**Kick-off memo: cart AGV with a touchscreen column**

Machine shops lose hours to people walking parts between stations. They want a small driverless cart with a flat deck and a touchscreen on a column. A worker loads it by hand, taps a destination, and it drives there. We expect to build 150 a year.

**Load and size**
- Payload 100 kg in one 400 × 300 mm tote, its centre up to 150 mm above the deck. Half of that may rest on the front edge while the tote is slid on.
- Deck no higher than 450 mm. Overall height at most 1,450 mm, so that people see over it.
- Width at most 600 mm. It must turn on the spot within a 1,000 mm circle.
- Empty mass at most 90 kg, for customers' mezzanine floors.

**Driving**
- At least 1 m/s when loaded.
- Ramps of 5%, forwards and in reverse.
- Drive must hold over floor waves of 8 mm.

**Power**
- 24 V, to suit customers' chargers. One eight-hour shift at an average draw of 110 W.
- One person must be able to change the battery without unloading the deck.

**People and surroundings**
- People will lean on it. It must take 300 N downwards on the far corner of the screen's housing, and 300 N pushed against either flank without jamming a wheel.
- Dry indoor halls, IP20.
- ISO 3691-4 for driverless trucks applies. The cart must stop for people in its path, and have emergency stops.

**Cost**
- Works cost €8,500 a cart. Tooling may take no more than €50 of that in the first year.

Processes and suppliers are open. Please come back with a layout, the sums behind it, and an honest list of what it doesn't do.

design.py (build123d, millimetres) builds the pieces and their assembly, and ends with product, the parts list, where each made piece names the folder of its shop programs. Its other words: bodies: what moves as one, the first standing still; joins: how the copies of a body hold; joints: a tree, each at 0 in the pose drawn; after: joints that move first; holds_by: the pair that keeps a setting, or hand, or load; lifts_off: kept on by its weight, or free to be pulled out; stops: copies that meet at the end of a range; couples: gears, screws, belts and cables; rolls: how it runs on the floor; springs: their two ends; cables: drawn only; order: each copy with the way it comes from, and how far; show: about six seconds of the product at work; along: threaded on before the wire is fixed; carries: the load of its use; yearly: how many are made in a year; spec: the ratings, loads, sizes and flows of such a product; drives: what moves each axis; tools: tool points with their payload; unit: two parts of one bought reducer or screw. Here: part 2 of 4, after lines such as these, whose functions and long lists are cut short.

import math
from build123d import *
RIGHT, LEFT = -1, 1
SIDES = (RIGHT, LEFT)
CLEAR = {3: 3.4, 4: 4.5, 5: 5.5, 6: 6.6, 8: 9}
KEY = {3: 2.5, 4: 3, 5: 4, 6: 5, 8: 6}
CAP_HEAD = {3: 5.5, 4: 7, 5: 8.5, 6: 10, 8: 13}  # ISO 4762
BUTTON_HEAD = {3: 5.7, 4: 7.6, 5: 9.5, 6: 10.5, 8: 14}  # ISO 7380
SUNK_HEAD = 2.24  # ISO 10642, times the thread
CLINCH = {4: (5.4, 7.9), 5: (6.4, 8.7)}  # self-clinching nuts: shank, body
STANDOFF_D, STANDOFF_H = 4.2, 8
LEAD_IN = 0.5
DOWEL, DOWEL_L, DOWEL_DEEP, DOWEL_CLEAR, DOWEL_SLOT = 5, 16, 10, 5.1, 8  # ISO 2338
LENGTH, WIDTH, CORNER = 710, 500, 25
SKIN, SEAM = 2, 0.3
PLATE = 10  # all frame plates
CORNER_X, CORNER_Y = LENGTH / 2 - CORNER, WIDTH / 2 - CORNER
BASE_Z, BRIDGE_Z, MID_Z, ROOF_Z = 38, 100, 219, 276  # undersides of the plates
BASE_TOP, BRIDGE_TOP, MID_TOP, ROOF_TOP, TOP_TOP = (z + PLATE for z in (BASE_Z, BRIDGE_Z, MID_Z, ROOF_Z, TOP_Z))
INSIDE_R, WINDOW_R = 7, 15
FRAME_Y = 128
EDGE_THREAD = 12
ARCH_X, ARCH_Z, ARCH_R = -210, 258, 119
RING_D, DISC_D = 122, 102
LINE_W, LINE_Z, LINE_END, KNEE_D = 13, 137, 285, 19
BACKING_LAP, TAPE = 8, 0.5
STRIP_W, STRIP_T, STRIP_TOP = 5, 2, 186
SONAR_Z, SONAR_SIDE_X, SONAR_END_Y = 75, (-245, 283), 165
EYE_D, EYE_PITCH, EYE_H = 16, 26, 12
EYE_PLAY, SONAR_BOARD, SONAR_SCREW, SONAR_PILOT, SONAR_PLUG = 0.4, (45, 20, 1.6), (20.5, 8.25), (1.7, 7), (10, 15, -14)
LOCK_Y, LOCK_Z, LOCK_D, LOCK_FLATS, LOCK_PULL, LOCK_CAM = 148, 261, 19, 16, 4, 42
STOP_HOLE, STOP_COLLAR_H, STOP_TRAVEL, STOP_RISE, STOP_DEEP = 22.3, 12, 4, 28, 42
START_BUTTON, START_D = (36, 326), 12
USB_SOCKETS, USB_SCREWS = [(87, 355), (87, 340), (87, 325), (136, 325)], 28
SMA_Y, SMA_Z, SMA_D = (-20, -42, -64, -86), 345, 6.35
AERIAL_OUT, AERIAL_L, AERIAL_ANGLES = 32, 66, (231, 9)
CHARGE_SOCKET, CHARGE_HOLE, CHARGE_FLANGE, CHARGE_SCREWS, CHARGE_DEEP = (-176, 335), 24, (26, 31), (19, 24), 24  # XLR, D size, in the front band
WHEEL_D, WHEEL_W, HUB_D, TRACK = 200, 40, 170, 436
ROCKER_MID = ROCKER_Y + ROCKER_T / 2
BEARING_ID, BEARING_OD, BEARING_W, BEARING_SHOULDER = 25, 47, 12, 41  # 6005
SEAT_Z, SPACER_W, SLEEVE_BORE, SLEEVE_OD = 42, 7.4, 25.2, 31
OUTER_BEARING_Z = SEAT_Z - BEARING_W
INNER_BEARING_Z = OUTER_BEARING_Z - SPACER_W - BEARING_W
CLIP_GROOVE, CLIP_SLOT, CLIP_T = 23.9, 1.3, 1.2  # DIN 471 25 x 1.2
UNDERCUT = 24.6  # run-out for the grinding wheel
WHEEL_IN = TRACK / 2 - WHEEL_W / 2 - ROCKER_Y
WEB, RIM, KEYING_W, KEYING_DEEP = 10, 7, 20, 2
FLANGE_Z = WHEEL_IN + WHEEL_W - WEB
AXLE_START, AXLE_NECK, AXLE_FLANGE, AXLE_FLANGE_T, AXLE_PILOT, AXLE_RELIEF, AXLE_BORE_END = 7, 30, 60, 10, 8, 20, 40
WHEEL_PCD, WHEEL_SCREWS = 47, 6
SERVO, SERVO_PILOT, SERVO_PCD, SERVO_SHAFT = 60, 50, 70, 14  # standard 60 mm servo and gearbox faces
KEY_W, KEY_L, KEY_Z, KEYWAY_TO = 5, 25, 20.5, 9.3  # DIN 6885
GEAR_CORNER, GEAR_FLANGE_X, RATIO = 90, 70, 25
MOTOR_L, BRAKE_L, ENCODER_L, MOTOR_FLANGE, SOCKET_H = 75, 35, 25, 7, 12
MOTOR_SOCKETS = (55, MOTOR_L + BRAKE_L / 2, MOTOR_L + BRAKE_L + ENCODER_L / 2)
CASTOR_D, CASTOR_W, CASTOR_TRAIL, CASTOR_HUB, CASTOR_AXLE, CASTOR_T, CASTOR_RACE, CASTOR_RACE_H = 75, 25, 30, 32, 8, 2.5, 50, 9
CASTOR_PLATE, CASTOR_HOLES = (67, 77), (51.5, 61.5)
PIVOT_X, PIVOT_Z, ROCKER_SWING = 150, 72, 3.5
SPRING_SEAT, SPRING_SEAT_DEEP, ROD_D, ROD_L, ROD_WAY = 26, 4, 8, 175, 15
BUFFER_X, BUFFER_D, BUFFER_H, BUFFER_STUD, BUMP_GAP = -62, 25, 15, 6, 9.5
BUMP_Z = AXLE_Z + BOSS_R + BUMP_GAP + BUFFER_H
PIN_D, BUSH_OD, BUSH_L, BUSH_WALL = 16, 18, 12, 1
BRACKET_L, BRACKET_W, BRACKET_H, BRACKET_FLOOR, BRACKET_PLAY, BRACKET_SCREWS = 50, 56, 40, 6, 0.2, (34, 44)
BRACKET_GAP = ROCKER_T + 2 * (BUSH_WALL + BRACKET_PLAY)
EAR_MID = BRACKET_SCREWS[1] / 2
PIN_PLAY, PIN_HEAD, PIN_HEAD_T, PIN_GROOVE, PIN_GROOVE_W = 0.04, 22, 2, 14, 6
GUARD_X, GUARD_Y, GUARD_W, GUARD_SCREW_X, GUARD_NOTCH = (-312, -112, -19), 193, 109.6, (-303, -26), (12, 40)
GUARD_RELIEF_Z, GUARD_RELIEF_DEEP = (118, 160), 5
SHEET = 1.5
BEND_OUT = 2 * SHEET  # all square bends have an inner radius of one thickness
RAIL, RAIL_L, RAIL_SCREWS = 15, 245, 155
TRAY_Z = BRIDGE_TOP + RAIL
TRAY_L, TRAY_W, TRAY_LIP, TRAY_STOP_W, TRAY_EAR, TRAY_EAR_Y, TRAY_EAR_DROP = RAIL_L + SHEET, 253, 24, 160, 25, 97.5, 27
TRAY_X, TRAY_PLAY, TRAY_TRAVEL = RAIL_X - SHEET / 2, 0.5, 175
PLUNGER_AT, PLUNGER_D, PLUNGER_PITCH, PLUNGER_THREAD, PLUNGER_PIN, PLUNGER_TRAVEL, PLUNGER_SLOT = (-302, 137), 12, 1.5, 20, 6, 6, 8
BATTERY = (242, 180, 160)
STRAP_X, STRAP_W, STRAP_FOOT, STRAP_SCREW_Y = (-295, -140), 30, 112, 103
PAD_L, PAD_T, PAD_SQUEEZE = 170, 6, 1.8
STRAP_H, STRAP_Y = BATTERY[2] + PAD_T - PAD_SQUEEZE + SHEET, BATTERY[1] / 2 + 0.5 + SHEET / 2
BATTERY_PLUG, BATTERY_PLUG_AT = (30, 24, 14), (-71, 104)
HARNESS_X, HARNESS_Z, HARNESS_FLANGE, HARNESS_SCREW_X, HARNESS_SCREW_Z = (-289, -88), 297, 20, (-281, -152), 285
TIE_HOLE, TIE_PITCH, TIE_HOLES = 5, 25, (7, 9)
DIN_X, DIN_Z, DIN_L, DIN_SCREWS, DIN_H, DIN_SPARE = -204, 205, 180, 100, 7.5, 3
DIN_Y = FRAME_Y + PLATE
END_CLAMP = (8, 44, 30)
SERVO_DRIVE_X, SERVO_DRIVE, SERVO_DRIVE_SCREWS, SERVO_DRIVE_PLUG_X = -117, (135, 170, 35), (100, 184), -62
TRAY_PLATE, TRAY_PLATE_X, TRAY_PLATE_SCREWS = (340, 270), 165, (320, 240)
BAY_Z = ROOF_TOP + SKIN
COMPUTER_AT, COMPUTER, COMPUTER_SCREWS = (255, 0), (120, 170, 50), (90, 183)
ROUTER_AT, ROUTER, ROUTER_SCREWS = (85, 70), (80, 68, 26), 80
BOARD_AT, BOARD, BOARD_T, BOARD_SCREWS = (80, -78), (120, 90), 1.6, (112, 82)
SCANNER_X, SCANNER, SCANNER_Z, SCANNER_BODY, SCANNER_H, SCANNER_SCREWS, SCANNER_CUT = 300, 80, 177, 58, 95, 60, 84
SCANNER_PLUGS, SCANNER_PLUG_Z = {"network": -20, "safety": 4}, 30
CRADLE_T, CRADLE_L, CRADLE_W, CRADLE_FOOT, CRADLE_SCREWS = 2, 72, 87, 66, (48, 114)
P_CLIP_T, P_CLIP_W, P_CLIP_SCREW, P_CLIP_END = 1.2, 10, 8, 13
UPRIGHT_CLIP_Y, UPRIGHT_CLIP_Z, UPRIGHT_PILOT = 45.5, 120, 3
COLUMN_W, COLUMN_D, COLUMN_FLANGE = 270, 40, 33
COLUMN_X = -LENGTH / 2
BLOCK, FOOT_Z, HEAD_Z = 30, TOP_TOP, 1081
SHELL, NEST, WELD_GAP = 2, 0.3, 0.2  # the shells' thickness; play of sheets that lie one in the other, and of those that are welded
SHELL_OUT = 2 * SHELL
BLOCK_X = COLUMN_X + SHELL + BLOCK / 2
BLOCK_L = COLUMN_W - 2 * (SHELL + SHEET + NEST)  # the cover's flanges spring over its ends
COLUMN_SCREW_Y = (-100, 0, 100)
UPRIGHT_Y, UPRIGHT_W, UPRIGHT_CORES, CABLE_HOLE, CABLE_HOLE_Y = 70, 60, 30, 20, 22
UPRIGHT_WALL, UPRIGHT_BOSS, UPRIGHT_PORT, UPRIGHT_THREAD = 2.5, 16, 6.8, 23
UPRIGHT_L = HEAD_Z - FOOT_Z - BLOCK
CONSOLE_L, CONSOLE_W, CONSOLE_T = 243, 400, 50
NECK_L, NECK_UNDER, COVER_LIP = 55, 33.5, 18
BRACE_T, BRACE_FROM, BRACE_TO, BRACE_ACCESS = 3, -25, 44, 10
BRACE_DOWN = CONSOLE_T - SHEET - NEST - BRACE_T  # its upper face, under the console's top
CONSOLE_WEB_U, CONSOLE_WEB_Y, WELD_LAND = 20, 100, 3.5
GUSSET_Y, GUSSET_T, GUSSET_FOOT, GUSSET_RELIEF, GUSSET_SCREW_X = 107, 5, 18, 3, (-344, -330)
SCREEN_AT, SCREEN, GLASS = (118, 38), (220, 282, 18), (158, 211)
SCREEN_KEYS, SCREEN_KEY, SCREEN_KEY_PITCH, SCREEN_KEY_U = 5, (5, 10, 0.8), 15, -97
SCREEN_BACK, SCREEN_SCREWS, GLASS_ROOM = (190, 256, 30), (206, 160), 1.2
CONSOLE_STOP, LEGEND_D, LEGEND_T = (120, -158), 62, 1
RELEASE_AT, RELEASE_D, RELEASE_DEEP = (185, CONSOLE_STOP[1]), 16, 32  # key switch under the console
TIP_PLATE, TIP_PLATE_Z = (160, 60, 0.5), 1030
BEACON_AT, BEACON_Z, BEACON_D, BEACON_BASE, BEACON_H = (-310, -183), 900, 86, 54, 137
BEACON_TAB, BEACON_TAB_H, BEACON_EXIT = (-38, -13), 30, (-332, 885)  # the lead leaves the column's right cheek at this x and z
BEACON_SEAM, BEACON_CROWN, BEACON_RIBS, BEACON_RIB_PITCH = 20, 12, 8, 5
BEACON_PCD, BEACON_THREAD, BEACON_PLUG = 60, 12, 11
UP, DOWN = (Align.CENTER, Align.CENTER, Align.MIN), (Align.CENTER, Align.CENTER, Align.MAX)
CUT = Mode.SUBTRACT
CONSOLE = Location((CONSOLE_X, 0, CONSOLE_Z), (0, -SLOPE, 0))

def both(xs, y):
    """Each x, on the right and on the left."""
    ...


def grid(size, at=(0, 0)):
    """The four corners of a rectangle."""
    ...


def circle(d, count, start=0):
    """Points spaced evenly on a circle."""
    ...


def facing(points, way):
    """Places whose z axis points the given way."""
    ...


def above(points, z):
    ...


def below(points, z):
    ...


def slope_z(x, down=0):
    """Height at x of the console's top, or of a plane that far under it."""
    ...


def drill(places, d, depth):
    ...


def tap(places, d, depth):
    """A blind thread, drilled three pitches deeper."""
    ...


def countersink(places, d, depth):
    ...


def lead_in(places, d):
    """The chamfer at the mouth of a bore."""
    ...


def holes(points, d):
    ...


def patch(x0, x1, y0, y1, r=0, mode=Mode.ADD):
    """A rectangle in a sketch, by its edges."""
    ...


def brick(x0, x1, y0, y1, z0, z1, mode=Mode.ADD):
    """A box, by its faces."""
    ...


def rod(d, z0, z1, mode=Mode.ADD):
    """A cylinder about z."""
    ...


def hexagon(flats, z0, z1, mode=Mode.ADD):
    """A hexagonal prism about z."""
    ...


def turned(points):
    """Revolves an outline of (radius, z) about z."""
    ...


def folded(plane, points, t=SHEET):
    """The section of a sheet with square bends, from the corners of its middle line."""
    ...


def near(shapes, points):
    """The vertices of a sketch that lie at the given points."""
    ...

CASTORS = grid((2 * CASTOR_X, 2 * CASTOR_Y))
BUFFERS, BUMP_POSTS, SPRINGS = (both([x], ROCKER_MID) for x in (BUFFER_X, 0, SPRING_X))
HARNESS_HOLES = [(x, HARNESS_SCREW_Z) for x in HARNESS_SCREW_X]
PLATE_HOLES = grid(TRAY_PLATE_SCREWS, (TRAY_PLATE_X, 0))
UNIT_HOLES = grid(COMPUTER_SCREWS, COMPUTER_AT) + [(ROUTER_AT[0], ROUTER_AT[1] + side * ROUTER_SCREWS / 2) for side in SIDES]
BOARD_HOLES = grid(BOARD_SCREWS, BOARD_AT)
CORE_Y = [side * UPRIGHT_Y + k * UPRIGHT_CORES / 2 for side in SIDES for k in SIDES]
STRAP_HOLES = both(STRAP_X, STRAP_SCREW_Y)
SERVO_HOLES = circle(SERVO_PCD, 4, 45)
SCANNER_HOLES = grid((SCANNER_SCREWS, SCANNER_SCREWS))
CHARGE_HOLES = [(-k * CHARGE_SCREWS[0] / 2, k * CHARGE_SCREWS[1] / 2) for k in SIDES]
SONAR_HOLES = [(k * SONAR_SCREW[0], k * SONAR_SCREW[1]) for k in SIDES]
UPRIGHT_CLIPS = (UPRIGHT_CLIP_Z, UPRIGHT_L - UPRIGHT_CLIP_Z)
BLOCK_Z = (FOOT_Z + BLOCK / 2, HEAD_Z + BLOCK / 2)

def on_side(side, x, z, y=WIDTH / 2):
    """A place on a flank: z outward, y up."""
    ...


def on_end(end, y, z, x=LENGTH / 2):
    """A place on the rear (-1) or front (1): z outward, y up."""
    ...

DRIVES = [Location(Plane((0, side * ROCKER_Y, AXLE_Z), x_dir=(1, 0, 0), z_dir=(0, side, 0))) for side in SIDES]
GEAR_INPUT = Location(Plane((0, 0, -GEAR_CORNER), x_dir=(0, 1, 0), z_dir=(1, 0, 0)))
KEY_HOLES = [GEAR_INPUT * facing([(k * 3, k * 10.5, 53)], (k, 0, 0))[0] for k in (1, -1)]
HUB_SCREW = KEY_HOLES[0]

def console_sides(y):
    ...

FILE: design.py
def make_pivot_bracket():
    with BuildPart() as bracket:
        Box(BRACKET_L, BRACKET_W, BRACKET_H, align=UP)
        brick(-BRACKET_L, BRACKET_L, -BRACKET_GAP / 2, BRACKET_GAP / 2, BRACKET_FLOOR, BRACKET_H, CUT)
        chamfer([e for e in bracket.edges().filter_by(Axis.X).group_by(Axis.Z)[-1] if abs(e.center().Y) < EAR_MID], 2 * LEAD_IN)
        drill(facing([(0, BRACKET_W / 2, PIVOT_Z - BASE_TOP)], (0, 1, 0)), PIN_D, BRACKET_W)
        lead_in(facing([(0, -BRACKET_W / 2, PIVOT_Z - BASE_TOP)], (0, -1, 0)), PIN_D)
        drill(above([(0, -EAR_MID)], BRACKET_H), 5, BRACKET_H - (PIVOT_Z - BASE_TOP))
        tap(below(grid(BRACKET_SCREWS), 0), 6, EDGE_THREAD)
        drill(below(both([0], EAR_MID), 0), DOWEL, DOWEL_DEEP)  # the dowels set the wheel's toe
    return bracket.part


PIN_R, PIN_GROOVE_Z = (PIN_D - PIN_PLAY) / 2, EAR_MID - BRACKET_W / 2


def make_pivot_pin():
    with BuildPart() as pin:
        turned([(0, PIN_HEAD_T), (PIN_HEAD / 2 - 0.5, PIN_HEAD_T), (PIN_HEAD / 2, PIN_HEAD_T - 0.5), (PIN_HEAD / 2, 0), (PIN_R, 0),
                (PIN_R, PIN_GROOVE_Z + PIN_GROOVE_W / 2), (PIN_GROOVE / 2, PIN_GROOVE_Z + PIN_GROOVE_W / 2),
                (PIN_GROOVE / 2, PIN_GROOVE_Z - PIN_GROOVE_W / 2), (PIN_R, PIN_GROOVE_Z - PIN_GROOVE_W / 2),
                (PIN_R, 1 - BRACKET_W), (PIN_R - 1, -BRACKET_W), (0, -BRACKET_W)])
    return pin.part


JOURNAL_R, AXLE_PILOT_R, AXLE_END = (BEARING_ID + 0.01) / 2, (AXLE_NECK - 0.03) / 2, FLANGE_Z + AXLE_PILOT


def make_axle():
    flange_back = FLANGE_Z - AXLE_FLANGE_T
    with BuildPart() as axle:
        turned([(SERVO_SHAFT / 2, AXLE_START + 0.5), (SERVO_SHAFT / 2 + 0.5, AXLE_START), (JOURNAL_R - 0.5, AXLE_START), (JOURNAL_R, AXLE_START + 0.5),
                (JOURNAL_R, SEAT_Z), (AXLE_NECK / 2, SEAT_Z), (AXLE_NECK / 2, flange_back), (AXLE_FLANGE / 2, flange_back), (AXLE_FLANGE / 2, FLANGE_Z),
                (AXLE_PILOT_R, FLANGE_Z), (AXLE_PILOT_R, AXLE_END - 1), (AXLE_PILOT_R - 1, AXLE_END), (AXLE_RELIEF / 2, AXLE_END),
                (AXLE_RELIEF / 2, AXLE_BORE_END), (SERVO_SHAFT / 2, AXLE_BORE_END)])
        for z, d in ((INNER_BEARING_Z, CLIP_GROOVE), (SEAT_Z, UNDERCUT)):
            with BuildSketch(Plane.XY.offset(z)):
                Circle(AXLE_NECK / 2)
                Circle(d / 2, mode=CUT)
            extrude(amount=-CLIP_SLOT, mode=CUT)
        brick(0, KEYWAY_TO, -KEY_W / 2, KEY_W / 2, AXLE_START, AXLE_BORE_END, CUT)
        drill(above(circle(WHEEL_PCD, WHEEL_SCREWS), FLANGE_Z), 6, AXLE_FLANGE_T)
    return axle.part


SPACER_OD = BEARING_OD - 0.2


def make_bearing_spacer():
    with BuildPart() as spacer:
        rod(SPACER_OD, 0, SPACER_W)
        rod(BEARING_SHOULDER, 0, SPACER_W, CUT)
    return spacer.part


def make_inner_spacer():
    with BuildPart() as spacer:
        rod(SLEEVE_OD, 0, SPACER_W)
        rod(SLEEVE_BORE, 0, SPACER_W, CUT)
    return spacer.part


HUB_RIM = [(HUB_D / 2, WHEEL_W), (HUB_D / 2, (WHEEL_W + KEYING_W) / 2), (HUB_D / 2 - KEYING_DEEP, (WHEEL_W + KEYING_W) / 2),
           (HUB_D / 2 - KEYING_DEEP, (WHEEL_W - KEYING_W) / 2), (HUB_D / 2, (WHEEL_W - KEYING_W) / 2), (HUB_D / 2, 0)]


def make_wheel_hub():
    with BuildPart() as hub:
        turned([(HUB_D / 2 - RIM, 0), (HUB_D / 2 - RIM, WHEEL_W - WEB), (AXLE_NECK / 2 + 0.5, WHEEL_W - WEB), (AXLE_NECK / 2, WHEEL_W - WEB + 0.5),
                (AXLE_NECK / 2, WHEEL_W), *HUB_RIM])
        countersink(above(circle(WHEEL_PCD, WHEEL_SCREWS), WHEEL_W), 6, WEB)
    return hub.part


def make_tyre():
    with BuildPart() as tyre:
        with BuildSketch(Plane.XZ) as section:
            Polygon(*HUB_RIM, (WHEEL_D / 2, 0), (WHEEL_D / 2, WHEEL_W), align=None)
            fillet(section.vertices().group_by(Axis.X)[-1], 4)
        revolve(axis=Axis.Z)
    return tyre.part


def make_wheel_guard():
    """Shuts the switchgear off from the drive wheel and the castor's well, and props the side cover against the frame; the same piece right and left."""
    rear, wall, front = GUARD_X
    floor, roof = BRIDGE_TOP + SHEET / 2, MID_TOP + SHEET / 2
    with BuildPart() as guard:
        extrude(folded(Plane.XZ, [(rear, floor), (wall, floor), (wall, roof), (front, roof)]), amount=GUARD_W / 2, both=True)
        for x, z in zip(GUARD_SCREW_X, (BRIDGE_TOP, MID_TOP)):
            drill(above([(x, 0)], z + SHEET), CLEAR[4], SHEET)
        with BuildSketch(Plane.XY.offset(BRIDGE_TOP)):
            with Locations(*both([SONAR_SIDE_X[0] - SONAR_PLUG[0]], GUARD_W / 2)):
                SlotOverall(GUARD_NOTCH[1], GUARD_NOTCH[0], rotation=90)  # for the sonar's lead
        extrude(amount=SHEET, mode=CUT)
        for side in SIDES:  # for the light's backing and strip
            brick(wall - SHEET, wall + SHEET, side * (GUARD_W / 2 - GUARD_RELIEF_DEEP), side * GUARD_W, *GUARD_RELIEF_Z, CUT)
    return guard.part


# ---------------------------------------------------------------- battery and electronics

def make_tray_rail():
    with BuildPart() as rail:
        Box(RAIL_L, RAIL, RAIL)
        countersink(above([(k * RAIL_SCREWS / 2, 0) for k in SIDES], RAIL / 2), 5, RAIL)
    return rail.part


def make_battery_tray():
    x, y, mid = TRAY_L / 2 - SHEET / 2, TRAY_W / 2 - SHEET / 2, SHEET / 2
    flat = TRAY_L / 2 - BEND_OUT
    with BuildPart() as tray:
        extrude(folded(Plane.YZ, [(-y, TRAY_LIP), (-y, mid), (y, mid), (y, TRAY_LIP)]), amount=flat - 2 * SHEET, both=True)
        extrude(folded(Plane.XZ, [(-x, TRAY_LIP), (-x, mid), (x, mid), (x, TRAY_LIP)]), amount=TRAY_STOP_W / 2, both=True)
        for side in SIDES:  # ears that are screwed to the rear bridge
            extrude(folded(Plane.XZ.offset(side * TRAY_EAR_Y), [(-x, -TRAY_EAR_DROP), (-x, mid), (0, mid)]), amount=TRAY_EAR / 2, both=True)
        drill(facing([(-TRAY_L / 2, side * TRAY_EAR_Y, BRIDGE_Z + PLATE / 2 - TRAY_Z) for side in SIDES], (-1, 0, 0)), CLEAR[6], SHEET)
        drill(above([(x - TRAY_X, y) for x, y in STRAP_HOLES], SHEET), CLINCH[5][0], SHEET)
        with BuildSketch(Plane.XZ.offset(TRAY_W / 2)):  # the plunger runs in this slot, and stops the tray at its end
            with Locations((PLUNGER_AT[0] + TRAY_TRAVEL / 2 - TRAY_X, PLUNGER_AT[1] - TRAY_Z)):
                SlotCenterToCenter(TRAY_TRAVEL, PLUNGER_SLOT)
        extrude(amount=-SHEET, mode=CUT)
    return tray.part


def make_battery_strap():
    y, low, high = STRAP_Y, SHEET / 2, STRAP_H - SHEET / 2
    with BuildPart() as strap:
        extrude(folded(Plane.YZ, [(-STRAP_FOOT, low), (-y, low), (-y, high), (y, high), (y, low), (STRAP_FOOT, low)]), amount=STRAP_W / 2, both=True)
        drill(above(both([0], STRAP_SCREW_Y), SHEET), CLEAR[6], SHEET)
    return strap.part


def make_strap_pad():
    with BuildPart() as pad:
        Box(STRAP_W, PAD_L, PAD_T, align=DOWN)
    return pad.part


def make_harness_shelf():
    """Roofs the battery's bay: every lead that crosses it lies on top, and is tied down through the holes."""
    y, top, low = FRAME_Y - SHEET / 2, HARNESS_Z + SHEET / 2, HARNESS_Z - HARNESS_FLANGE
    rear, front = HARNESS_X
    with BuildPart() as shelf:
        extrude(folded(Plane.YZ.offset(rear), [(-y, low), (-y, top), (y, top), (y, low)]), amount=front - rear, dir=(1, 0, 0))
        drill([on_side(side, x, z, FRAME_Y) for side in SIDES for x, z in HARNESS_HOLES], CLEAR[5], SHEET)
        with Locations(((rear + front) / 2, 0, HARNESS_Z)), GridLocations(TIE_PITCH, TIE_PITCH, *TIE_HOLES):
            Cylinder(TIE_HOLE / 2, SHEET, align=UP, mode=CUT)
    return shelf.part


def make_electronics_plate():
    with BuildPart() as plate:
        with BuildSketch():
            with Locations((TRAY_PLATE_X, 0)):
                RectangleRounded(*TRAY_PLATE, 5)
            holes(PLATE_HOLES, CLEAR[4])
            holes(UNIT_HOLES, CLINCH[4][0])
            holes(BOARD_HOLES, STANDOFF_D)
        extrude(amount=SKIN)
    return plate.part


def make_control_board():
    with BuildPart() as board:
        with BuildSketch():
            Rectangle(*BOARD)
            holes(grid(BOARD_SCREWS), 3.2)
        extrude(amount=BOARD_T)
    return board.part


def make_scanner_bracket():
    y, floor, foot = CRADLE_W / 2, -CRADLE_T / 2, MID_Z - SCANNER_Z - CRADLE_T / 2
    with BuildPart() as cradle:
        extrude(folded(Plane.YZ, [(-CRADLE_FOOT, foot), (-y, foot), (-y, floor), (y, floor), (y, foot), (CRADLE_FOOT, foot)], CRADLE_T), amount=CRADLE_L / 2, both=True)
        drill(above(grid(CRADLE_SCREWS), MID_Z - SCANNER_Z), CLEAR[5], CRADLE_T)
        drill(above(SCANNER_HOLES, 0), CLEAR[4], CRADLE_T)
    return cradle.part


# ---------------------------------------------------------------- column and console

def make_column_block():
    with BuildPart() as block:
        Box(BLOCK, BLOCK_L, BLOCK)
        drill(above([(0, y) for y in CORE_Y], BLOCK / 2), CLEAR[8], BLOCK)
        drill(above(both([x - BLOCK_X for x in GUSSET_SCREW_X], GUSSET_Y), BLOCK / 2), CLEAR[6], BLOCK)
        drill(above(both([0], CABLE_HOLE_Y), BLOCK / 2), CABLE_HOLE, BLOCK)
        lead_in(above(both([0], CABLE_HOLE_Y), BLOCK / 2) + below(both([0], CABLE_HOLE_Y), -BLOCK / 2), CABLE_HOLE)
        tap(facing([(-BLOCK / 2, y, 0) for y in COLUMN_SCREW_Y], (-1, 0, 0)), 4, PLATE)
        for side in SIDES:
            tap(facing([(0, side * BLOCK_L / 2, 0)], (0, side, 0)), 4, PLATE)
    return block.part


def make_upright():
    """A hollow 30 x 60 profile with two screw ports."""
    cores = both([0], UPRIGHT_CORES / 2)
    with BuildPart() as bar:
        with BuildSketch():
            Rectangle(BLOCK, UPRIGHT_W)
            Rectangle(BLOCK - 2 * UPRIGHT_WALL, UPRIGHT_W - 2 * UPRIGHT_WALL, mode=CUT)
            with Locations(*cores):
                Circle(UPRIGHT_BOSS / 2)
                Rectangle(BLOCK, UPRIGHT_WALL)
            holes(cores, UPRIGHT_PORT)
        extrude(amount=UPRIGHT_L)
        drill(above(cores, UPRIGHT_L) + below(cores, 0), 8, UPRIGHT_THREAD)
        drill(facing([(BLOCK / 2, UPRIGHT_CLIP_Y - UPRIGHT_Y, z) for z in UPRIGHT_CLIPS], (1, 0, 0)), UPRIGHT_PILOT, UPRIGHT_WALL)
    return bar.part


def column_screw_holes(rear):
    """Clearance holes through the column's skins into the two blocks."""
    for side in SIDES:
        drill(facing([(BLOCK_X - COLUMN_X, side * COLUMN_W / 2, z) for z in BLOCK_Z], (0, side, 0)), CLEAR[4], (COLUMN_W - BLOCK_L) / 2)
    if rear:
        drill(facing([(0, y, z) for y in COLUMN_SCREW_Y for z in BLOCK_Z], (-1, 0, 0)), CLEAR[4], SHELL)


def make_column_shell():
    y, foot, knee = COLUMN_W / 2 - SHELL / 2, FOOT_Z + SEAM, slope_z(COLUMN_X, SHELL)
    top, bottom = ((CONSOLE * Pos(0, 0, -down)).position for down in (0, CONSOLE_T))
    cheek = [(SHELL_OUT, foot), (COLUMN_FLANGE, foot), (COLUMN_FLANGE, slope_z(COLUMN_X + COLUMN_FLANGE, CONSOLE_T)),
             (bottom.X - COLUMN_X, bottom.Z), (top.X - COLUMN_X, top.Z), (SHELL_OUT, slope_z(COLUMN_X + SHELL_OUT))]
    with BuildPart() as shell:
        extrude(folded(Plane.XY.offset(foot), [(2 * SHELL_OUT, -y), (SHELL / 2, -y), (SHELL / 2, y), (2 * SHELL_OUT, y)], SHELL), amount=knee - foot, dir=(0, 0, 1))
        with BuildSketch(Plane.XZ.offset(y), Plane.XZ.offset(-y)):
            Polygon(*cheek, align=None)
        extrude(amount=SHELL / 2, both=True)
        column_screw_holes(rear=True)
        drill(facing([(BEACON_EXIT[0] - COLUMN_X, -COLUMN_W / 2, BEACON_EXIT[1])], (0, -1, 0)), BEACON_PLUG, SHELL)  # passes the beacon's plug
    return shell.part


def make_column_cover():
    x, y, foot = COLUMN_D - SHEET / 2, (BLOCK_L + SHEET) / 2, FOOT_Z + SEAM
    top = slope_z(COLUMN_X + COLUMN_D - SHEET, CONSOLE_T) - SEAM
    with BuildPart() as cover:
        extrude(folded(Plane.XY.offset(foot), [(5, -y), (x, -y), (x, y), (5, y)]), amount=top - foot, dir=(0, 0, 1))
        column_screw_holes(rear=False)
        brick(0, BEACON_EXIT[0] - COLUMN_X + BEACON_PLUG / 2, -COLUMN_W / 2, 1 - BLOCK_L / 2,
              BEACON_EXIT[1] - BEACON_PLUG / 2, BEACON_EXIT[1] + BEACON_PLUG / 2, CUT)  # open to the rear, so that the flange slides over the beacon's lead
    return cover.part


def make_beacon_bracket():
    """A round shelf under the beacon, whose tab is bent up and welded to the column's right cheek."""
    y, mid = -COLUMN_W / 2 - BEACON_AT[1] - SHELL / 2, -SHELL / 2
    rear, front = BEACON_TAB
    with BuildPart() as bracket:
        extrude(folded(Plane.YZ.offset(rear), [(0, mid), (y, mid), (y, BEACON_TAB_H)], SHELL), amount=front - rear, dir=(1, 0, 0))
        rod(BEACON_D, -SHELL, 0)
        drill(above(circle(BEACON_PCD, 3), 0), CLEAR[4], SHELL)
        drill(above([(0, 0)], 0), BEACON_PLUG, SHELL)
    return bracket.part


NECK_Y, PAN_Y = COLUMN_W / 2 - SHELL - WELD_GAP, CONSOLE_W / 2 - SHELL - WELD_GAP


def make_console_shell():
    y, mid, low = CONSOLE_W / 2 - SHELL / 2, -SHELL / 2, -CONSOLE_T
    flat_y, wing_y = CONSOLE_W / 2 - SHELL_OUT - 0.5, NECK_Y + 1.6
    with BuildPart() as shell:
        extrude(folded(Plane.YZ.offset(CONSOLE_L / 2), [(-y, low), (-y, mid), (y, mid), (y, low)], SHELL), amount=CONSOLE_L / 2 - SHELL_OUT, both=True)
        extrude(folded(Plane.XZ, [(CONSOLE_L / 2, mid), (CONSOLE_L + mid, mid), (CONSOLE_L + mid, low)], SHELL), amount=flat_y, both=True)
        brick(CONSOLE_L - SHELL, CONSOLE_L, -PAN_Y, PAN_Y, low, -SHELL_OUT)
        brick(-NECK_L, SHELL_OUT, -NECK_Y, NECK_Y, -SHELL, 0)  # top of the neck
        for side in SIDES:
            wing = folded(Plane.XZ.offset(side * (flat_y + wing_y) / 2), [(CONSOLE_L / 2, mid), (-mid, mid), (-mid, low)], SHELL)
            extrude(wing, amount=(flat_y - wing_y) / 2, both=True)
            brick(0, SHELL, -side * wing_y, -side * PAN_Y, low, -SHELL_OUT)
            brick(0, CONSOLE_L, side * CONSOLE_W / 2, side * (CONSOLE_W / 2 - SHELL), low, -SHELL_OUT)  # closes the corners
        with BuildSketch():
            with Locations(SCREEN_AT):
                RectangleRounded(SCREEN_BACK[0] + 2, SCREEN_BACK[1] + 2, 3)
            with Locations(*grid(SCREEN_SCREWS, SCREEN_AT)):
                Circle(CLEAR[4] / 2)
            with Locations(CONSOLE_STOP):
                Circle(STOP_HOLE / 2)
        extrude(amount=-SHELL, mode=CUT)
        drill([CONSOLE.inverse() * p for p in console_sides(CONSOLE_W / 2)], CLEAR[4], SHELL)
    return shell.part

def make_console_brace():
    """Ties the lower edges of the console's side walls to the column's cheeks."""
    with BuildPart() as brace:
        with BuildSketch():
            patch(SHELL + WELD_GAP, BRACE_TO, -PAN_Y, PAN_Y, 1)
            patch(BRACE_FROM, BRACE_TO, SHELL - COLUMN_W / 2, COLUMN_W / 2 - SHELL, 1)  # the cheeks are clamped to it
            holes([(u, y) for u, y in grid(SCREEN_SCREWS, SCREEN_AT) if u < BRACE_TO], BRACE_ACCESS)  # for the screen's screws
        extrude(amount=BRACE_T)
    return brace.part


def make_console_web():
    """Closes the console's shoulder to a box, which bears the twist between side wall and gusset."""
    with BuildPart() as web:
        with BuildSketch() as outline:
            patch(CONSOLE_WEB_Y, PAN_Y, -BRACE_DOWN, -SHELL)
            chamfer(near(outline.vertices(), [(PAN_Y, -SHELL)]), SHELL)  # clears the bend
        extrude(amount=SHELL)
    return web.part


def make_knee_gusset():
    """Leads the console's load past the knee into the head block; thinned where it is welded to shells and brace."""
    foot, rear, front = HEAD_Z + BLOCK, BLOCK_X - BLOCK / 2, BLOCK_X + BLOCK / 2
    top, bottom = ((CONSOLE * Pos(CONSOLE_WEB_U, 0, -down)).position for down in (SHELL, BRACE_DOWN))
    throat, knee, step = (front, slope_z(front, BRACE_DOWN)), (rear, slope_z(rear, SHELL)), foot + GUSSET_FOOT
    with BuildPart() as gusset:
        with BuildSketch() as outline:
            Polygon((rear + GUSSET_RELIEF, foot), (front, foot), throat, (bottom.X, bottom.Z), (top.X, top.Z), knee,
                    (rear, step + 2 * GUSSET_RELIEF), (rear + GUSSET_RELIEF, step), align=None)
            fillet(near(outline.vertices(), [throat, (rear + GUSSET_RELIEF, step)]), INSIDE_R + 3)
            chamfer(near(outline.vertices(), [knee]), 2 * SHELL)  # clears the neck's seam
        extrude(amount=PLATE)
        brick(rear, bottom.X, step, top.Z, GUSSET_T, PLATE, CUT)
        tap(facing([(x, foot, PLATE / 2) for x in GUSSET_SCREW_X], (0, -1, 0)), 6, EDGE_THREAD)
    return gusset.part


COVER_Y = CONSOLE_W / 2 - SHELL - NEST


def make_console_cover():
    y, mid, lip = COVER_Y - SHEET / 2, SHEET / 2 - CONSOLE_T, COVER_LIP - CONSOLE_T
    rim, tongue = SHELL + 2 * NEST, COLUMN_W / 2 - SHELL - WELD_LAND
    with BuildPart() as cover:
        extrude(folded(Plane.YZ.offset(CONSOLE_L - rim), [(-y, lip), (-y, mid), (y, mid), (y, lip)]), amount=CONSOLE_L - 2 * rim - BRACE_TO, dir=(-1, 0, 0))
        with BuildSketch(Plane.XY.offset(-CONSOLE_T)):
            patch(rim, CONSOLE_L / 2, BEND_OUT + 0.5 - COVER_Y, COVER_Y - BEND_OUT - 0.5)  # under the brace
            patch(-NECK_UNDER, CONSOLE_L / 2, -tongue, tongue)
        extrude(amount=SHEET)
        drill([CONSOLE.inverse() * p for p in console_sides(COVER_Y)], CLINCH[4][0], SHEET)
        drill(below([RELEASE_AT], -CONSOLE_T), RELEASE_D + 0.2, SHEET)
    return cover.part


# ---------------------------------------------------------------- standard parts

def make_cap_screw(d, length):
    with BuildPart() as screw:
        rod(d, -length, 0)
        rod(CAP_HEAD[d], 0, d)
        hexagon(KEY[d], d / 2, d, CUT)
    return screw.part


def make_button_screw(d, length):
    r, h = BUTTON_HEAD[d] / 2, 0.55 * d
    with BuildPart() as screw:
        turned([(0, -length), (d / 2, -length), (d / 2, 0), (r, 0), (r, 0.15 * h), (0.9 * r, 0.4 * h), (0.42 * r, h), (0, h)])
        hexagon(0.62 * d, 0.4 * h, h, CUT)
    return screw.part


def make_sunk_screw(d, length):
    r = SUNK_HEAD * d / 2
    with BuildPart() as screw:
        turned([(0, -length), (d / 2, -length), (d / 2, d / 2 - r), (r, 0), (0, 0)])
        hexagon(0.62 * d, -0.4 * d, 0, CUT)
    return screw.part


def make_tapping_screw(d, length):
    r, h = 0.95 * d, 0.83 * d
    with BuildPart() as screw:
        turned([(0, -length), (0.1 * d, -length), (d / 2, 0.8 * d - length), (d / 2, 0), (r, 0), (r, 0.58 * h), (0.66 * r, h), (0, h)])
        with Locations((0, 0, h)), PolarLocations(0, 2, angular_range=180):
            Box(d, 0.2 * d, 0.5 * h, align=DOWN, mode=CUT)
    return screw.part


def make_set_screw():
    with BuildPart() as screw:
        turned([(0, -10), (1.9, -10), (2.5, -9.4), (2.5, 0), (0, 0)])
        hexagon(2.5, -3, 0, CUT)
    return screw.part


def make_nut(d, flats, h):
    with BuildPart() as nut:
        hexagon(flats, 0, h)
        rod(d, 0, h, CUT)
    return nut.part


def make_nylon_insert_nut():
    with BuildPart() as nut:
        hexagon(13, 0, 6.8)
        turned([(0, 6.8), (6.1, 6.8), (5.2, 9.2), (0, 9.2)])
        rod(8, 0, 9.2, CUT)
    return nut.part


def make_spring_rod():
    with BuildPart() as stud:
        rod(ROD_D, -ROD_L, 0)
    return stud.part


def make_ring(bore, outside, z0, z1):
    with BuildPart() as ring:
        rod(outside, z0, z1)
        rod(bore, z0, z1, CUT)
    return ring.part


def make_clinch_nut(d):
    with BuildPart() as nut:
        rod(CLINCH[d][0], -0.9, 0)
        rod(CLINCH[d][1], 0, 2)
        rod(d, -1, 2, CUT)
    return nut.part


def make_dowel():
    with BuildPart() as dowel:
        Cylinder(DOWEL / 2, DOWEL_L, align=UP)
        chamfer(dowel.edges().filter_by(GeomType.CIRCLE), DOWEL / 10)
    return dowel.part


def make_buffer_stud():
    with BuildPart() as stud:
        rod(BUFFER_STUD, -PLATE, 0)
        rod(BUFFER_D - 2, 0, 2)
    return stud.part


def make_rocker_buffer():
    with BuildPart() as buffer:
        Cone(BUFFER_D / 2, BUFFER_D / 2 - 2, BUFFER_H, align=UP)
        fillet(buffer.edges().group_by(Axis.Z)[-1], 1.5)
        add(make_buffer_stud(), mode=CUT)
    return buffer.part


def make_plunger_body():
    with BuildPart() as body:
        rod(PLUNGER_D, -PLUNGER_THREAD, 0)
        chamfer(body.edges().group_by(Axis.Z)[0], 0.6 * PLUNGER_PITCH)
        hexagon(14, 0, 7)
        rod(PLUNGER_PIN + 0.06, -PLUNGER_THREAD, 7, CUT)
    return body.part


def make_plunger_pin():
    with BuildPart() as pin:
        turned([(0, -PLUNGER_THREAD - PLUNGER_TRAVEL), (PLUNGER_PIN / 2 - 0.5, -PLUNGER_THREAD - PLUNGER_TRAVEL), (PLUNGER_PIN / 2, 0.5 - PLUNGER_THREAD - PLUNGER_TRAVEL),
                (PLUNGER_PIN / 2, 7.3), (7.7, 7.3), (7.7, 14), (12.5, 22), (12.5, 25), (6, 31.3), (0, 31.3)])  # pin and knob
    return pin.part


def make_pivot_bush():
    with BuildPart() as bush:
        rod(BUSH_OD, BUSH_WALL - BUSH_L, 0)
        rod(24, 0, BUSH_WALL)
        rod(PIN_D, -BUSH_L, BUSH_WALL, CUT)
    return bush.part


def make_circlip():
    with BuildPart() as clip:
        with BuildSketch():
            with Locations((0, 0.6)):
                Circle(14.35)
            patch(-6.1, 6.1, -15.5, -10)
            Circle(CLIP_GROOVE / 2, mode=CUT)
            patch(-2.1, 2.1, -20, 0, mode=CUT)
            holes([(k * 4.1, -13.6) for k in SIDES], 2)
        extrude(amount=CLIP_T)
    return clip.part


def clip_eye(d):
    """Where a P-clip holds its cable, from the foot of its screw."""
    return (-P_CLIP_SCREW - d / 2, 0, P_CLIP_T + d / 2)


def make_p_clip(d):
    x, _, z = clip_eye(d)
    with BuildPart() as clip:
        with BuildSketch(Plane.XZ):
            with Locations((x, z)):
                Circle(d / 2 + P_CLIP_T)
            patch(x, P_CLIP_END - P_CLIP_SCREW, 0, 2 * P_CLIP_T)
            holes([(x, z)], d)
        extrude(amount=P_CLIP_W / 2, both=True)
        drill(above([(0, 0)], 2 * P_CLIP_T), CLEAR[4], 2 * P_CLIP_T)
    return clip.part


def make_key():
    with BuildPart() as key:
        with BuildSketch(Plane.YZ.offset(SERVO_SHAFT / 2 - 3)):
            with Locations((0, KEY_Z)):
                SlotOverall(KEY_L, KEY_W, rotation=90)
        extrude(amount=KEY_W)
    return key.part


# ---------------------------------------------------------------- bought units

def make_gearbox_case():
    corner = GEAR_CORNER - SERVO / 2
    with BuildPart() as case:
        with BuildSketch(Plane.XY.offset(-12), Plane(GEAR_INPUT).offset(GEAR_FLANGE_X - 12)):
            RectangleRounded(SERVO, SERVO, 5)
        extrude(amount=12)
        rod(SERVO_PILOT - 0.02, 0, 3)
        rod(SERVO, -corner, -12)
        with BuildSketch(Plane.XY.offset(-corner)):
            RectangleRounded(SERVO, SERVO, 5)
        extrude(amount=-SERVO)
        drill(above(SERVO_HOLES, 0), 5, 12)
        for d, z0, z1 in ((17.1, -14, 3), (46, -52, -14), (12.1, -GEAR_CORNER, -52)):
            rod(d, z0, z1, CUT)
        with Locations(GEAR_INPUT):
            rod(56, SERVO / 2, GEAR_FLANGE_X - 12)
            for d, z0, z1 in ((12.1, -12, 36), (32, 36, GEAR_FLANGE_X), (SERVO_PILOT, GEAR_FLANGE_X - 4, GEAR_FLANGE_X)):
                rod(d, z0, z1, CUT)
            drill(above(SERVO_HOLES, GEAR_FLANGE_X), 5, 12)
        with Locations(*KEY_HOLES):
            rod(8, 0, SERVO / 2, CUT)  # for the hub screw's key, above and below
    return case.part


def make_gearbox_output():
    with BuildPart() as shaft:
        for d, z0, z1 in ((12, 7 - GEAR_CORNER, -51.9), (44, -51.9, -14.1), (17, -14.1, 5), (SERVO_SHAFT - 0.02, 5, 35)):
            rod(d, z0, z1)
        add(make_key(), mode=CUT)
    return shaft.part


def make_gearbox_input():
    with BuildPart() as shaft:
        with Locations(GEAR_INPUT):
            rod(12, -11.9, 36.1)
            rod(28, 36.1, GEAR_FLANGE_X - 6)  # clamping hub
            rod(SERVO_SHAFT, GEAR_FLANGE_X - 31, GEAR_FLANGE_X, CUT)
            brick(-0.5, 0.5, 0, SERVO, 42, GEAR_FLANGE_X, CUT)
        with Locations(HUB_SCREW):
            for d, z0, z1 in ((7.4, 0, 12), (CLEAR[4], -3, 0), (4, -14, -3)):
                rod(d, z0, z1, CUT)
    return shaft.part


def motor_section(z0, z1, socket, socket_d):
    """A length of the motor's body, with its corners scalloped for the screws, and a keyed socket on top."""
    with BuildSketch(Plane.XY.offset(z0)) as section:
        Rectangle(SERVO, SERVO)
        with Locations(*circle(SERVO_PCD + 7, 4, 45)):
            RectangleRounded(15, 15, 5, mode=CUT)
    extrude(section.sketch, amount=z1 - z0)
    with Locations(*facing([(0, SERVO / 2, -socket)], (0, 1, 0))):
        Box(socket_d + 2, socket_d + 2, 3, align=UP)
        rod(socket_d, 3, SOCKET_H)


def make_motor_stator():
    with BuildPart() as case:
        motor_section(-MOTOR_L, -MOTOR_FLANGE, MOTOR_SOCKETS[0], 18)
        with BuildSketch():
            RectangleRounded(SERVO, SERVO, 5)
            holes(SERVO_HOLES, CLEAR[5])
        extrude(amount=-MOTOR_FLANGE)
        rod(SERVO_PILOT - 0.02, 0, 3)
        for side in SIDES:  # cooling grooves
            for y in range(-12, 13, 6):
                brick(side * SERVO / 2, side * (SERVO / 2 - 2), y - 1.5, y + 1.5, 5 - MOTOR_L, -12, CUT)
        rod(15.1, -MOTOR_L, 3, CUT)
        rod(31, -60.1, -17.9, CUT)
    return case.part


def make_motor_brake():
    with BuildPart() as brake:
        motor_section(-MOTOR_L - BRAKE_L, -MOTOR_L, MOTOR_SOCKETS[1], 12)
        rod(10.2, -MOTOR_L - BRAKE_L, -MOTOR_L, CUT)
        rod(44, -MOTOR_L - 8.2, -MOTOR_L, CUT)
    return brake.part


def make_motor_encoder():
    front = -MOTOR_L - BRAKE_L
    with BuildPart() as cap:
        motor_section(front - ENCODER_L, front, MOTOR_SOCKETS[2], 16)
        rod(40, front - 14, front, CUT)
    return cap.part


def make_motor_rotor():
    back = -MOTOR_L - BRAKE_L
    with BuildPart() as rotor:
        for d, z0, z1 in ((SERVO_SHAFT, 3, 30), (15, -MOTOR_L, 3), (30, -60, -18), (10, back - 10, -MOTOR_L),
                          (42, -MOTOR_L - 8, -MOTOR_L - 3), (34, back - 10, back - 9)):  # shaft, magnets, brake disc, code disc
            rod(d, z0, z1)
    return rotor.part


def make_castor_plate():
    floor = 2 * CASTOR_T + CASTOR_RACE_H
    with BuildPart() as plate:
        with BuildSketch():
            RectangleRounded(*CASTOR_PLATE, 6)
            holes(grid(CASTOR_HOLES), 8.2)
        extrude(amount=-CASTOR_T)
        turned([(0, -CASTOR_T), (18, -CASTOR_T), (23, -6.9), (5, -6.9), (5, -floor - 0.2), (7.4, -floor - 0.2), (4.8, -floor - 2.6), (0, -floor - 2.6)])  # race and king pin
    return plate.part


CASTOR_AXIS = Location((-CASTOR_TRAIL, 0, CASTOR_D / 2 - BRIDGE_Z), (90, 0, 0))


def make_castor_fork():
    top, half = -CASTOR_T - CASTOR_RACE_H, CASTOR_HUB / 2
    with BuildPart() as fork:
        with BuildSketch(Plane.XZ) as side:
            Polygon((-CASTOR_RACE / 2, top), (-CASTOR_TRAIL - 14, -74), (-CASTOR_TRAIL + 6, -74), (CASTOR_RACE / 2, top - CASTOR_RACE_H), (CASTOR_RACE / 2, top), align=None)
            fillet(side.vertices().group_by(Axis.Y)[0], 8)
        extrude(amount=half + CASTOR_T, both=True)
        brick(-CASTOR_D, CASTOR_D, -half, half, -BRIDGE_Z, top - CASTOR_T, CUT)
        with Locations((0, 0, top)):
            Cone(CASTOR_RACE / 2, 23, CASTOR_RACE_H / 2, align=UP)
        rod(10.2, -20, 0, CUT)
        with Locations(CASTOR_AXIS):
            rod(CASTOR_AXLE, -half - CASTOR_T, half + CASTOR_T)
            for k in SIDES:  # bolt head and nut
                rod(13, k * (half + CASTOR_T), k * (half + CASTOR_T + 4.5))
    return fork.part


def make_castor_wheel():
    with BuildPart() as wheel:
        with Locations(CASTOR_AXIS):
            Cylinder(CASTOR_D / 2, CASTOR_W)
        fillet(wheel.edges().filter_by(GeomType.CIRCLE), 4)
        with Locations(CASTOR_AXIS):
            for k in SIDES:
                rod(52, k * 5, k * CASTOR_W / 2, CUT)
            Cylinder(9, CASTOR_HUB - 0.4)
            Cylinder(CASTOR_AXLE / 2 + 0.1, CASTOR_HUB, mode=CUT)
    return wheel.part


def make_battery():
    length, _, height = BATTERY
    with BuildPart() as pack:
        Box(*BATTERY, align=UP)
        fillet(pack.edges(), 4)
        with Locations(on_end(-1, *BATTERY_PLUG_AT, length / 2)):
            Box(*BATTERY_PLUG, align=UP)  # two-pole power socket and the harness's angled plug, as one block
        brick(-length / 2 - 14, -length / 2, -55, 55, height - 35, height - 23)  # handle
        brick(-length / 2 - 9, -length / 2, -45, 45, height - 35, height - 23, CUT)
        with Locations(on_end(-1, -40, 70, length / 2)):  # isolator
            rod(44, 0, 4)
            Box(8, 40, 13, align=UP)
        with Locations(on_end(-1, 40, 70, length / 2)):  # charging socket
            rod(24, 0, 8)
            rod(17, 1, 8, CUT)
    return pack.part


def make_din_rail():
    with BuildPart() as rail:
        with BuildSketch(Plane.YZ):
            patch(-13.5, 13.5, 0, DIN_H)
            patch(-17.5, 17.5, DIN_H - 1, DIN_H)
            patch(-12.5, 12.5, 1, DIN_H, mode=CUT)
        extrude(amount=DIN_L / 2, both=True)
        drill(above([(k * DIN_SCREWS / 2, 0) for k in SIDES], 1), 6, 1)
    return rail.part


def make_rail_device(size, ways):
    """A housing that clips on a top-hat rail, with a row of terminals above and below."""
    _, width, height, depth = size
    with BuildPart() as device:
        brick(-width / 2, width / 2, -height / 2, height / 2, DIN_H - 4, DIN_H + depth - 14)
        brick(-width / 2, width / 2, -22, 22, DIN_H, DIN_H + depth)
        brick(-width, width, -17.5, 17.5, DIN_H - 1, DIN_H, CUT)
        brick(-width, width, -16.8, 16.8, 0, DIN_H, CUT)
        with Locations((0, 0, DIN_H + depth - 14)):
            with GridLocations(width / ways, height - 8, ways, 2):
                Cylinder(2.2, 4, align=DOWN, mode=CUT)  # terminal screws
    return device.part


def make_end_clamp():
    width, height, depth = END_CLAMP
    with BuildPart() as clamp:
        brick(-width / 2, width / 2, -height / 2, height / 2, DIN_H - 4, DIN_H + depth)
        brick(-width, width, -17.5, 17.5, DIN_H - 1, DIN_H, CUT)
        brick(-width, width, -16.8, 16.8, 0, DIN_H, CUT)
        drill(above([(0, 0)], DIN_H + depth), 5.5, depth / 2)  # for the screw that draws its jaws on the rail
    return clamp.part


DRIVE_PLUGS = {"minus": -72, "plus": -62, "right motor": -44, "right encoder": -15, "can": 0, "left encoder": 15, "left motor": 44, "safety": 62, "speed": 75}
DRIVE_TOP = BASE_TOP + SERVO_DRIVE[2] + 8


def unit_case(size, screws):
    """A case with a mounting flange at each side."""
    Box(*size, align=UP)
    reach = max(y for _, y in screws) + 6
    brick(-size[0] / 2, size[0] / 2, -reach, reach, 0, 2)
    drill(above(screws, 2), CLEAR[4], 2)


def make_servo_drive():
    length, width, height = SERVO_DRIVE
    with BuildPart() as drive:
        unit_case(SERVO_DRIVE, grid(SERVO_DRIVE_SCREWS))
        for y in range(-70, 71, 10):
            brick(-length / 2, length / 2 - 30, y - 3, y + 3, height - 8, height, CUT)
        with Locations(*above([(SERVO_DRIVE_PLUG_X - SERVO_DRIVE_X, y) for y in DRIVE_PLUGS.values()], height)):
            Box(16, 9.5, DRIVE_TOP - BASE_TOP - height, align=UP)
    return drive.part


COMPUTER_PLUGS = {"board": (-70, 32), "touch": (-38, 32), "screen": (-20, 32), "usb 1": (-2, 32), "usb 2": (12, 32), "usb 3": (26, 32), "usb 4": (40, 32),
                  "scanner": (-10, 13), "power": (10, 13), "network": (55, 16), "router": (78, 16)}


def make_computer():
    length, width, height = COMPUTER
    with BuildPart() as computer:
        unit_case(COMPUTER, grid(COMPUTER_SCREWS))
        for y in range(-75, 76, 10):
            brick(-length, length, y - 3, y + 3, height - 9, height, CUT)
        with Locations(*[(-length / 2 - 2, y, z) for y, z in COMPUTER_PLUGS.values()]):
            Box(4, 12, 10)
    return computer.part


ROUTER_JACKS, ROUTER_PLUG_Z = (-24, -8, 8, 24), BAY_Z + 16


def make_router():
    with BuildPart() as router:
        unit_case(ROUTER, both([0], ROUTER_SCREWS / 2))
        with Locations(*facing([(-ROUTER[0] / 2, y, ROUTER_PLUG_Z - BAY_Z) for y in ROUTER_JACKS], (-1, 0, 0))):
            rod(SMA_D, 0, 8)
        with Locations(*above([(ROUTER[0] / 2 + 2, COMPUTER_PLUGS[k][0] - ROUTER_AT[1]) for k in ("network", "router")], ROUTER_PLUG_Z - BAY_Z)):
            Box(4, 15, 13)
    return router.part


def make_scanner_body():
    with BuildPart() as body:
        with BuildSketch():
            RectangleRounded(SCANNER, SCANNER, 5)
        extrude(amount=SCANNER_BODY)
        drill(below(SCANNER_HOLES, 0), 4, 8)
        with Locations(*[on_end(-1, y, SCANNER_PLUG_Z, SCANNER / 2) for y in SCANNER_PLUGS.values()]):
            rod(12, 0, 1.5)  # sockets
    return body.part


def make_scanner_window():
    with BuildPart() as window:
        turned([(0, SCANNER_BODY), (31, SCANNER_BODY), (36, SCANNER_H - 6), (36, SCANNER_H - 2), (34, SCANNER_H), (0, SCANNER_H)])
    return window.part


def make_sonar():
    back = SKIN - EYE_H
    with BuildPart() as sonar:
        with Locations((0, 0, back)):
            Box(*SONAR_BOARD, align=DOWN)
        drill(above(SONAR_HOLES, back), 2.3, SONAR_BOARD[2])
        with Locations(*[(k * EYE_PITCH / 2, 0) for k in SIDES]):
            rod(EYE_D, back, SKIN)
            rod(EYE_D - 4, SKIN - 3, SKIN, CUT)
            rod(5, SKIN - 3, SKIN - 1)
        with Locations(*[(k * SONAR_PLUG[0], SONAR_PLUG[1], SONAR_PLUG[2]) for k in SIDES]):
            Box(12, 12, 5, align=(Align.CENTER, Align.MAX, Align.CENTER))  # bus sockets, in and out
    return sonar.part


LIGHT_RING_PLUG = (0, 55, -7)


def make_light_ring():
    with BuildPart() as ring:
        rod(RING_D + 2, -3, 0)
        rod(DISC_D - 4, -3, 0, CUT)
        with Locations(LIGHT_RING_PLUG):
            Box(8, 6, 4, align=UP)
    return ring.part


STRIP_X, STRIP_Z = (v + LINE_W / 2 + BACKING_LAP + SEAM for v in (ARCH_X, LINE_Z))


def make_light_strip():
    """Lies hidden behind the side cover, and shines into the backing's edge."""
    with BuildPart() as strip:
        with BuildSketch():
            patch(STRIP_X, LINE_END - LINE_W / 2, STRIP_Z, STRIP_Z + STRIP_W)
            patch(STRIP_X, STRIP_X + STRIP_W, STRIP_Z, STRIP_TOP)
        extrude(amount=STRIP_T)
    return strip.part


def make_stop_body():
    with BuildPart() as body:
        rod(31, 0, STOP_COLLAR_H)
        fillet(body.edges().group_by(Axis.Z)[-1], 1.2)
        rod(22, -13, 0)
        rod(18.2, 0, STOP_COLLAR_H, CUT)
        rod(20, -2 - STOP_TRAVEL, 0, CUT)
    return body.part


def make_stop_head():
    with BuildPart() as head:
        rod(40, STOP_COLLAR_H + STOP_TRAVEL, STOP_RISE)
        fillet(head.edges().group_by(Axis.Z)[-1], 6)
        with PolarLocations(20.5, 12):  # grip
            rod(4, 0, STOP_RISE, CUT)
        rod(18, 0, STOP_RISE - 1)
        rod(19.8, -2, 0)
    return head.part


def make_stop_contacts():
    with BuildPart() as contacts:
        brick(-14.5, 14.5, -14.5, 14.5, -19, -13)
        for k in SIDES:
            brick(-19, 19, k * 0.15, k * 10, -STOP_DEEP, -19)
    return contacts.part


def make_tip_warning():
    with BuildPart() as plate:
        with BuildSketch():
            RectangleRounded(TIP_PLATE[0], TIP_PLATE[1], 4)
        extrude(amount=TIP_PLATE[2])
    return plate.part


def make_start_button():
    with BuildPart() as button:
        turned([(0, -22), (START_D / 2, -22), (START_D / 2, 0), (8, 0), (7, 2), (4.5, 2), (4.5, 1), (0, 1)])
    return button.part


def make_release_switch():
    with BuildPart() as switch:
        turned([(0, -RELEASE_DEEP), (RELEASE_D / 2, -RELEASE_DEEP), (RELEASE_D / 2, 0), (9.5, 0), (9.5, 2), (8, 3), (0, 3)])
        brick(-1, 1, -3.5, 3.5, -12, 3, CUT)  # keyway
    return switch.part


def make_usb_socket():
    with BuildPart() as socket:
        with BuildSketch(Plane.XY.offset(-SKIN)):
            SlotOverall(USB_SCREWS + 10, 11)
            holes([(k * USB_SCREWS / 2, 0) for k in SIDES], 3)
        extrude(amount=-8)
        brick(-9, 9, -5, 5, -30, -10)
        brick(-6.75, 6.75, -3, 3, -SKIN, -0.2)
        brick(-6.25, 6.25, -2.5, 0, -9, 0, CUT)
    return socket.part


def make_charge_socket():
    with BuildPart() as socket:
        with BuildSketch(Plane.XY.offset(-SKIN)):
            RectangleRounded(*CHARGE_FLANGE, 3.5)
        extrude(amount=-6)
        rod(CHARGE_HOLE - 0.4, -CHARGE_DEEP, 0.5)
        drill(above(CHARGE_HOLES, -SKIN), 3, 6)
        with BuildSketch(Plane.XY.offset(0.5)):  # takes the plug's shell and its three pins
            Circle(9.6)
            Circle(7.9, mode=CUT)
            with PolarLocations(4, 3, 180, 270):
                Circle(1.3)
        extrude(amount=-14, mode=CUT)
    return socket.part


def make_sma_jack():
    with BuildPart() as jack:
        hexagon(8, -SKIN - 3, -SKIN)
        rod(4.5, -14, -SKIN - 3)
        rod(SMA_D, -SKIN, 9)
        rod(4.2, 7, 9, CUT)
    return jack.part


def make_aerial():
    with BuildPart() as aerial:
        rod(9.5, 3, AERIAL_OUT + 4)
        fillet(aerial.edges().group_by(Axis.Z)[-1], 3)
        rod(SMA_D, 3, 9, CUT)
        with Locations(Location((0, 0, AERIAL_OUT), (0, 90, 0))):
            Cone(3.8, 2.8, AERIAL_L, align=UP)
    return aerial.part


LOCK_BACK = -10


def make_lock_barrel():
    with BuildPart() as barrel:
        rod(LOCK_D, LOCK_BACK, LOCK_PULL)
        Box(LOCK_FLATS, 2 * LOCK_D, 2 * LOCK_D + 2, mode=Mode.INTERSECT)
        rod(26, LOCK_PULL, LOCK_PULL + 3.5)
        chamfer(barrel.edges().group_by(Axis.Z)[-1], 1.5)
        rod(13.1, LOCK_BACK, LOCK_D, CUT)
    return barrel.part


def make_lock_pull():
    with BuildPart() as pull:
        rod(30, 0, LOCK_PULL)
        with BuildSketch(Plane.YZ):
            Polygon((-8, 0), (-8, LOCK_PULL), (-15, LOCK_PULL), (-27, 12), (-29, 10), (-16, 0), align=None)
        extrude(amount=12, both=True)
        add(make_lock_barrel(), mode=CUT)
        rod(14, 0, LOCK_PULL, CUT)
    return pull.part


def make_lock_plug():
    root = LOCK_BACK - 0.1
    with BuildPart() as plug:
        rod(13, root, LOCK_PULL + 3.5)
        brick(-1.1, 1.1, -3.9, 3.9, -4, LOCK_D, CUT)  # keyway
        rod(16, root - 2, root)
        brick(-8, 8, 0, 18, root - 2, root)  # cranked cam
        brick(-8, 8, 16, 18, root, -SKIN - 2)
        brick(-8, 8, 16, LOCK_CAM, -SKIN - 2, -SKIN)
        hexagon(8, root - 5, root - 2)
    return plug.part


SCREEN_PLUGS = {"video": -20, "touch": 6, "power": 32}
SCREEN_PLUG_Z = -22


def make_touchscreen():
    with BuildPart() as panel:
        with BuildSketch():
            RectangleRounded(*SCREEN[:2], 6)
        extrude(amount=SCREEN[2])
        fillet(panel.edges().group_by(Axis.Z)[-1], 2.5)
        with Locations((0, 0, SCREEN[2])):
            Box(GLASS[0] + 2 * GLASS_ROOM, GLASS[1] + 2 * GLASS_ROOM, 3, align=DOWN, mode=CUT)
        with Locations((SCREEN_KEY_U, 0, SCREEN[2])), GridLocations(0, SCREEN_KEY_PITCH, 1, SCREEN_KEYS):
            Box(*SCREEN_KEY, align=UP)  # menu keys
        Box(*SCREEN_BACK, align=DOWN)
        drill(below(grid(SCREEN_SCREWS), 0), 4, 9)
        with Locations(Location((-10, -SCREEN[1] / 2 - 2, SCREEN[2] - 3), (0, 90, 0))):  # stylus in its clip
            rod(8, 0, SCREEN[0] / 2 + 14)
        with Locations(*above([(-SCREEN_BACK[0] / 2 - 0.5, y) for y in SCREEN_PLUGS.values()], SCREEN_PLUG_Z)):
            Box(1, 20, 10)
    return panel.part


def make_screen_glass():
    with BuildPart() as glass:
        with Locations((0, 0, SCREEN[2] - 3)):
            Box(*GLASS, 2, align=UP)
    return glass.part


def make_beacon_base():
    with BuildPart() as base:
        r = BEACON_D / 2
        turned([(0, 0), (r - 1, 0), (r, 1), (r, BEACON_SEAM - 1), (r - 1.5, BEACON_SEAM), (r - 0.5, BEACON_SEAM + 1), (r - 0.5, BEACON_BASE),
                (14, BEACON_BASE), (12, BEACON_BASE + 45), (0, BEACON_BASE + 45)])
        drill(below(circle(BEACON_PCD, 3), 0), 4, BEACON_THREAD)  # threaded inserts
    return base.part


def make_beacon_dome():
    r, eaves = BEACON_D / 2 + 1, BEACON_H - BEACON_CROWN
    with BuildPart() as dome:
        with BuildSketch(Plane.XZ) as section:
            with BuildLine():
                Polyline((0, BEACON_H), (0, BEACON_BASE), (r, BEACON_BASE), (r - 3, eaves))
                TangentArc((0, BEACON_H), (r - 3, eaves), tangent=(1, 0))
            make_face()
            fillet(near(section.vertices(), [(r - 3, eaves)]), 8)
            patch(-r + 8, r - 8, 0, eaves - 4, 8, CUT)
            heights = [k * BEACON_RIB_PITCH for k in range(1, BEACON_RIBS + 1)]
            holes([(r + 0.9 - 3 * h / (eaves - BEACON_BASE), BEACON_BASE + h) for h in heights], 3)  # flutes between the lens's ribs
        revolve(axis=Axis.Z)
    return dome.part


# ---------------------------------------------------------------- assembly

def flanks(points, y=WIDTH / 2):
    return [on_side(side, x, z, y) for side in SIDES for x, z in points]


def in_drives(places):
    return [drive * place for drive in DRIVES for place in places]


def on_rail(side, device):
    return on_side(side, device[0], DIN_Z, DIN_Y)


def front_posts(z0, z1):
    """One post serves both sides: the right one stands on its head."""
    return [Location((CORNER_X, -CORNER_Y, z1), (180, 0, 0)), Pos(CORNER_X, CORNER_Y, z0)]


HALF_TURN = Rot(0, 0, 180)
BRACKETS = [Pos(PIVOT_X, side * ROCKER_MID, BASE_TOP) * Rot(0, 0, 90 + 90 * side) for side in SIDES]
BEARINGS = in_drives([Pos(0, 0, OUTER_BEARING_Z), Pos(0, 0, INNER_BEARING_Z)])
WHEELS = in_drives([Pos(0, 0, WHEEL_IN)])
CASTOR_PLACES = above(CASTORS, BRIDGE_Z)
ENDS = [HALF_TURN, Location()]  # rear and front, or right and left
BUFFER_PLACES = above(BUFFERS, BASE_TOP) + below(BUMP_POSTS, BUMP_Z)
PIVOT = (PIVOT_X, PIVOT_Z)
PLUNGER_PLACE = on_side(RIGHT, *PLUNGER_AT, FRAME_Y + PLUNGER_THREAD)
CHARGE_PLACE = on_end(1, *CHARGE_SOCKET)
RELEASE_PLACE = CONSOLE * below([RELEASE_AT], -CONSOLE_T)[0]
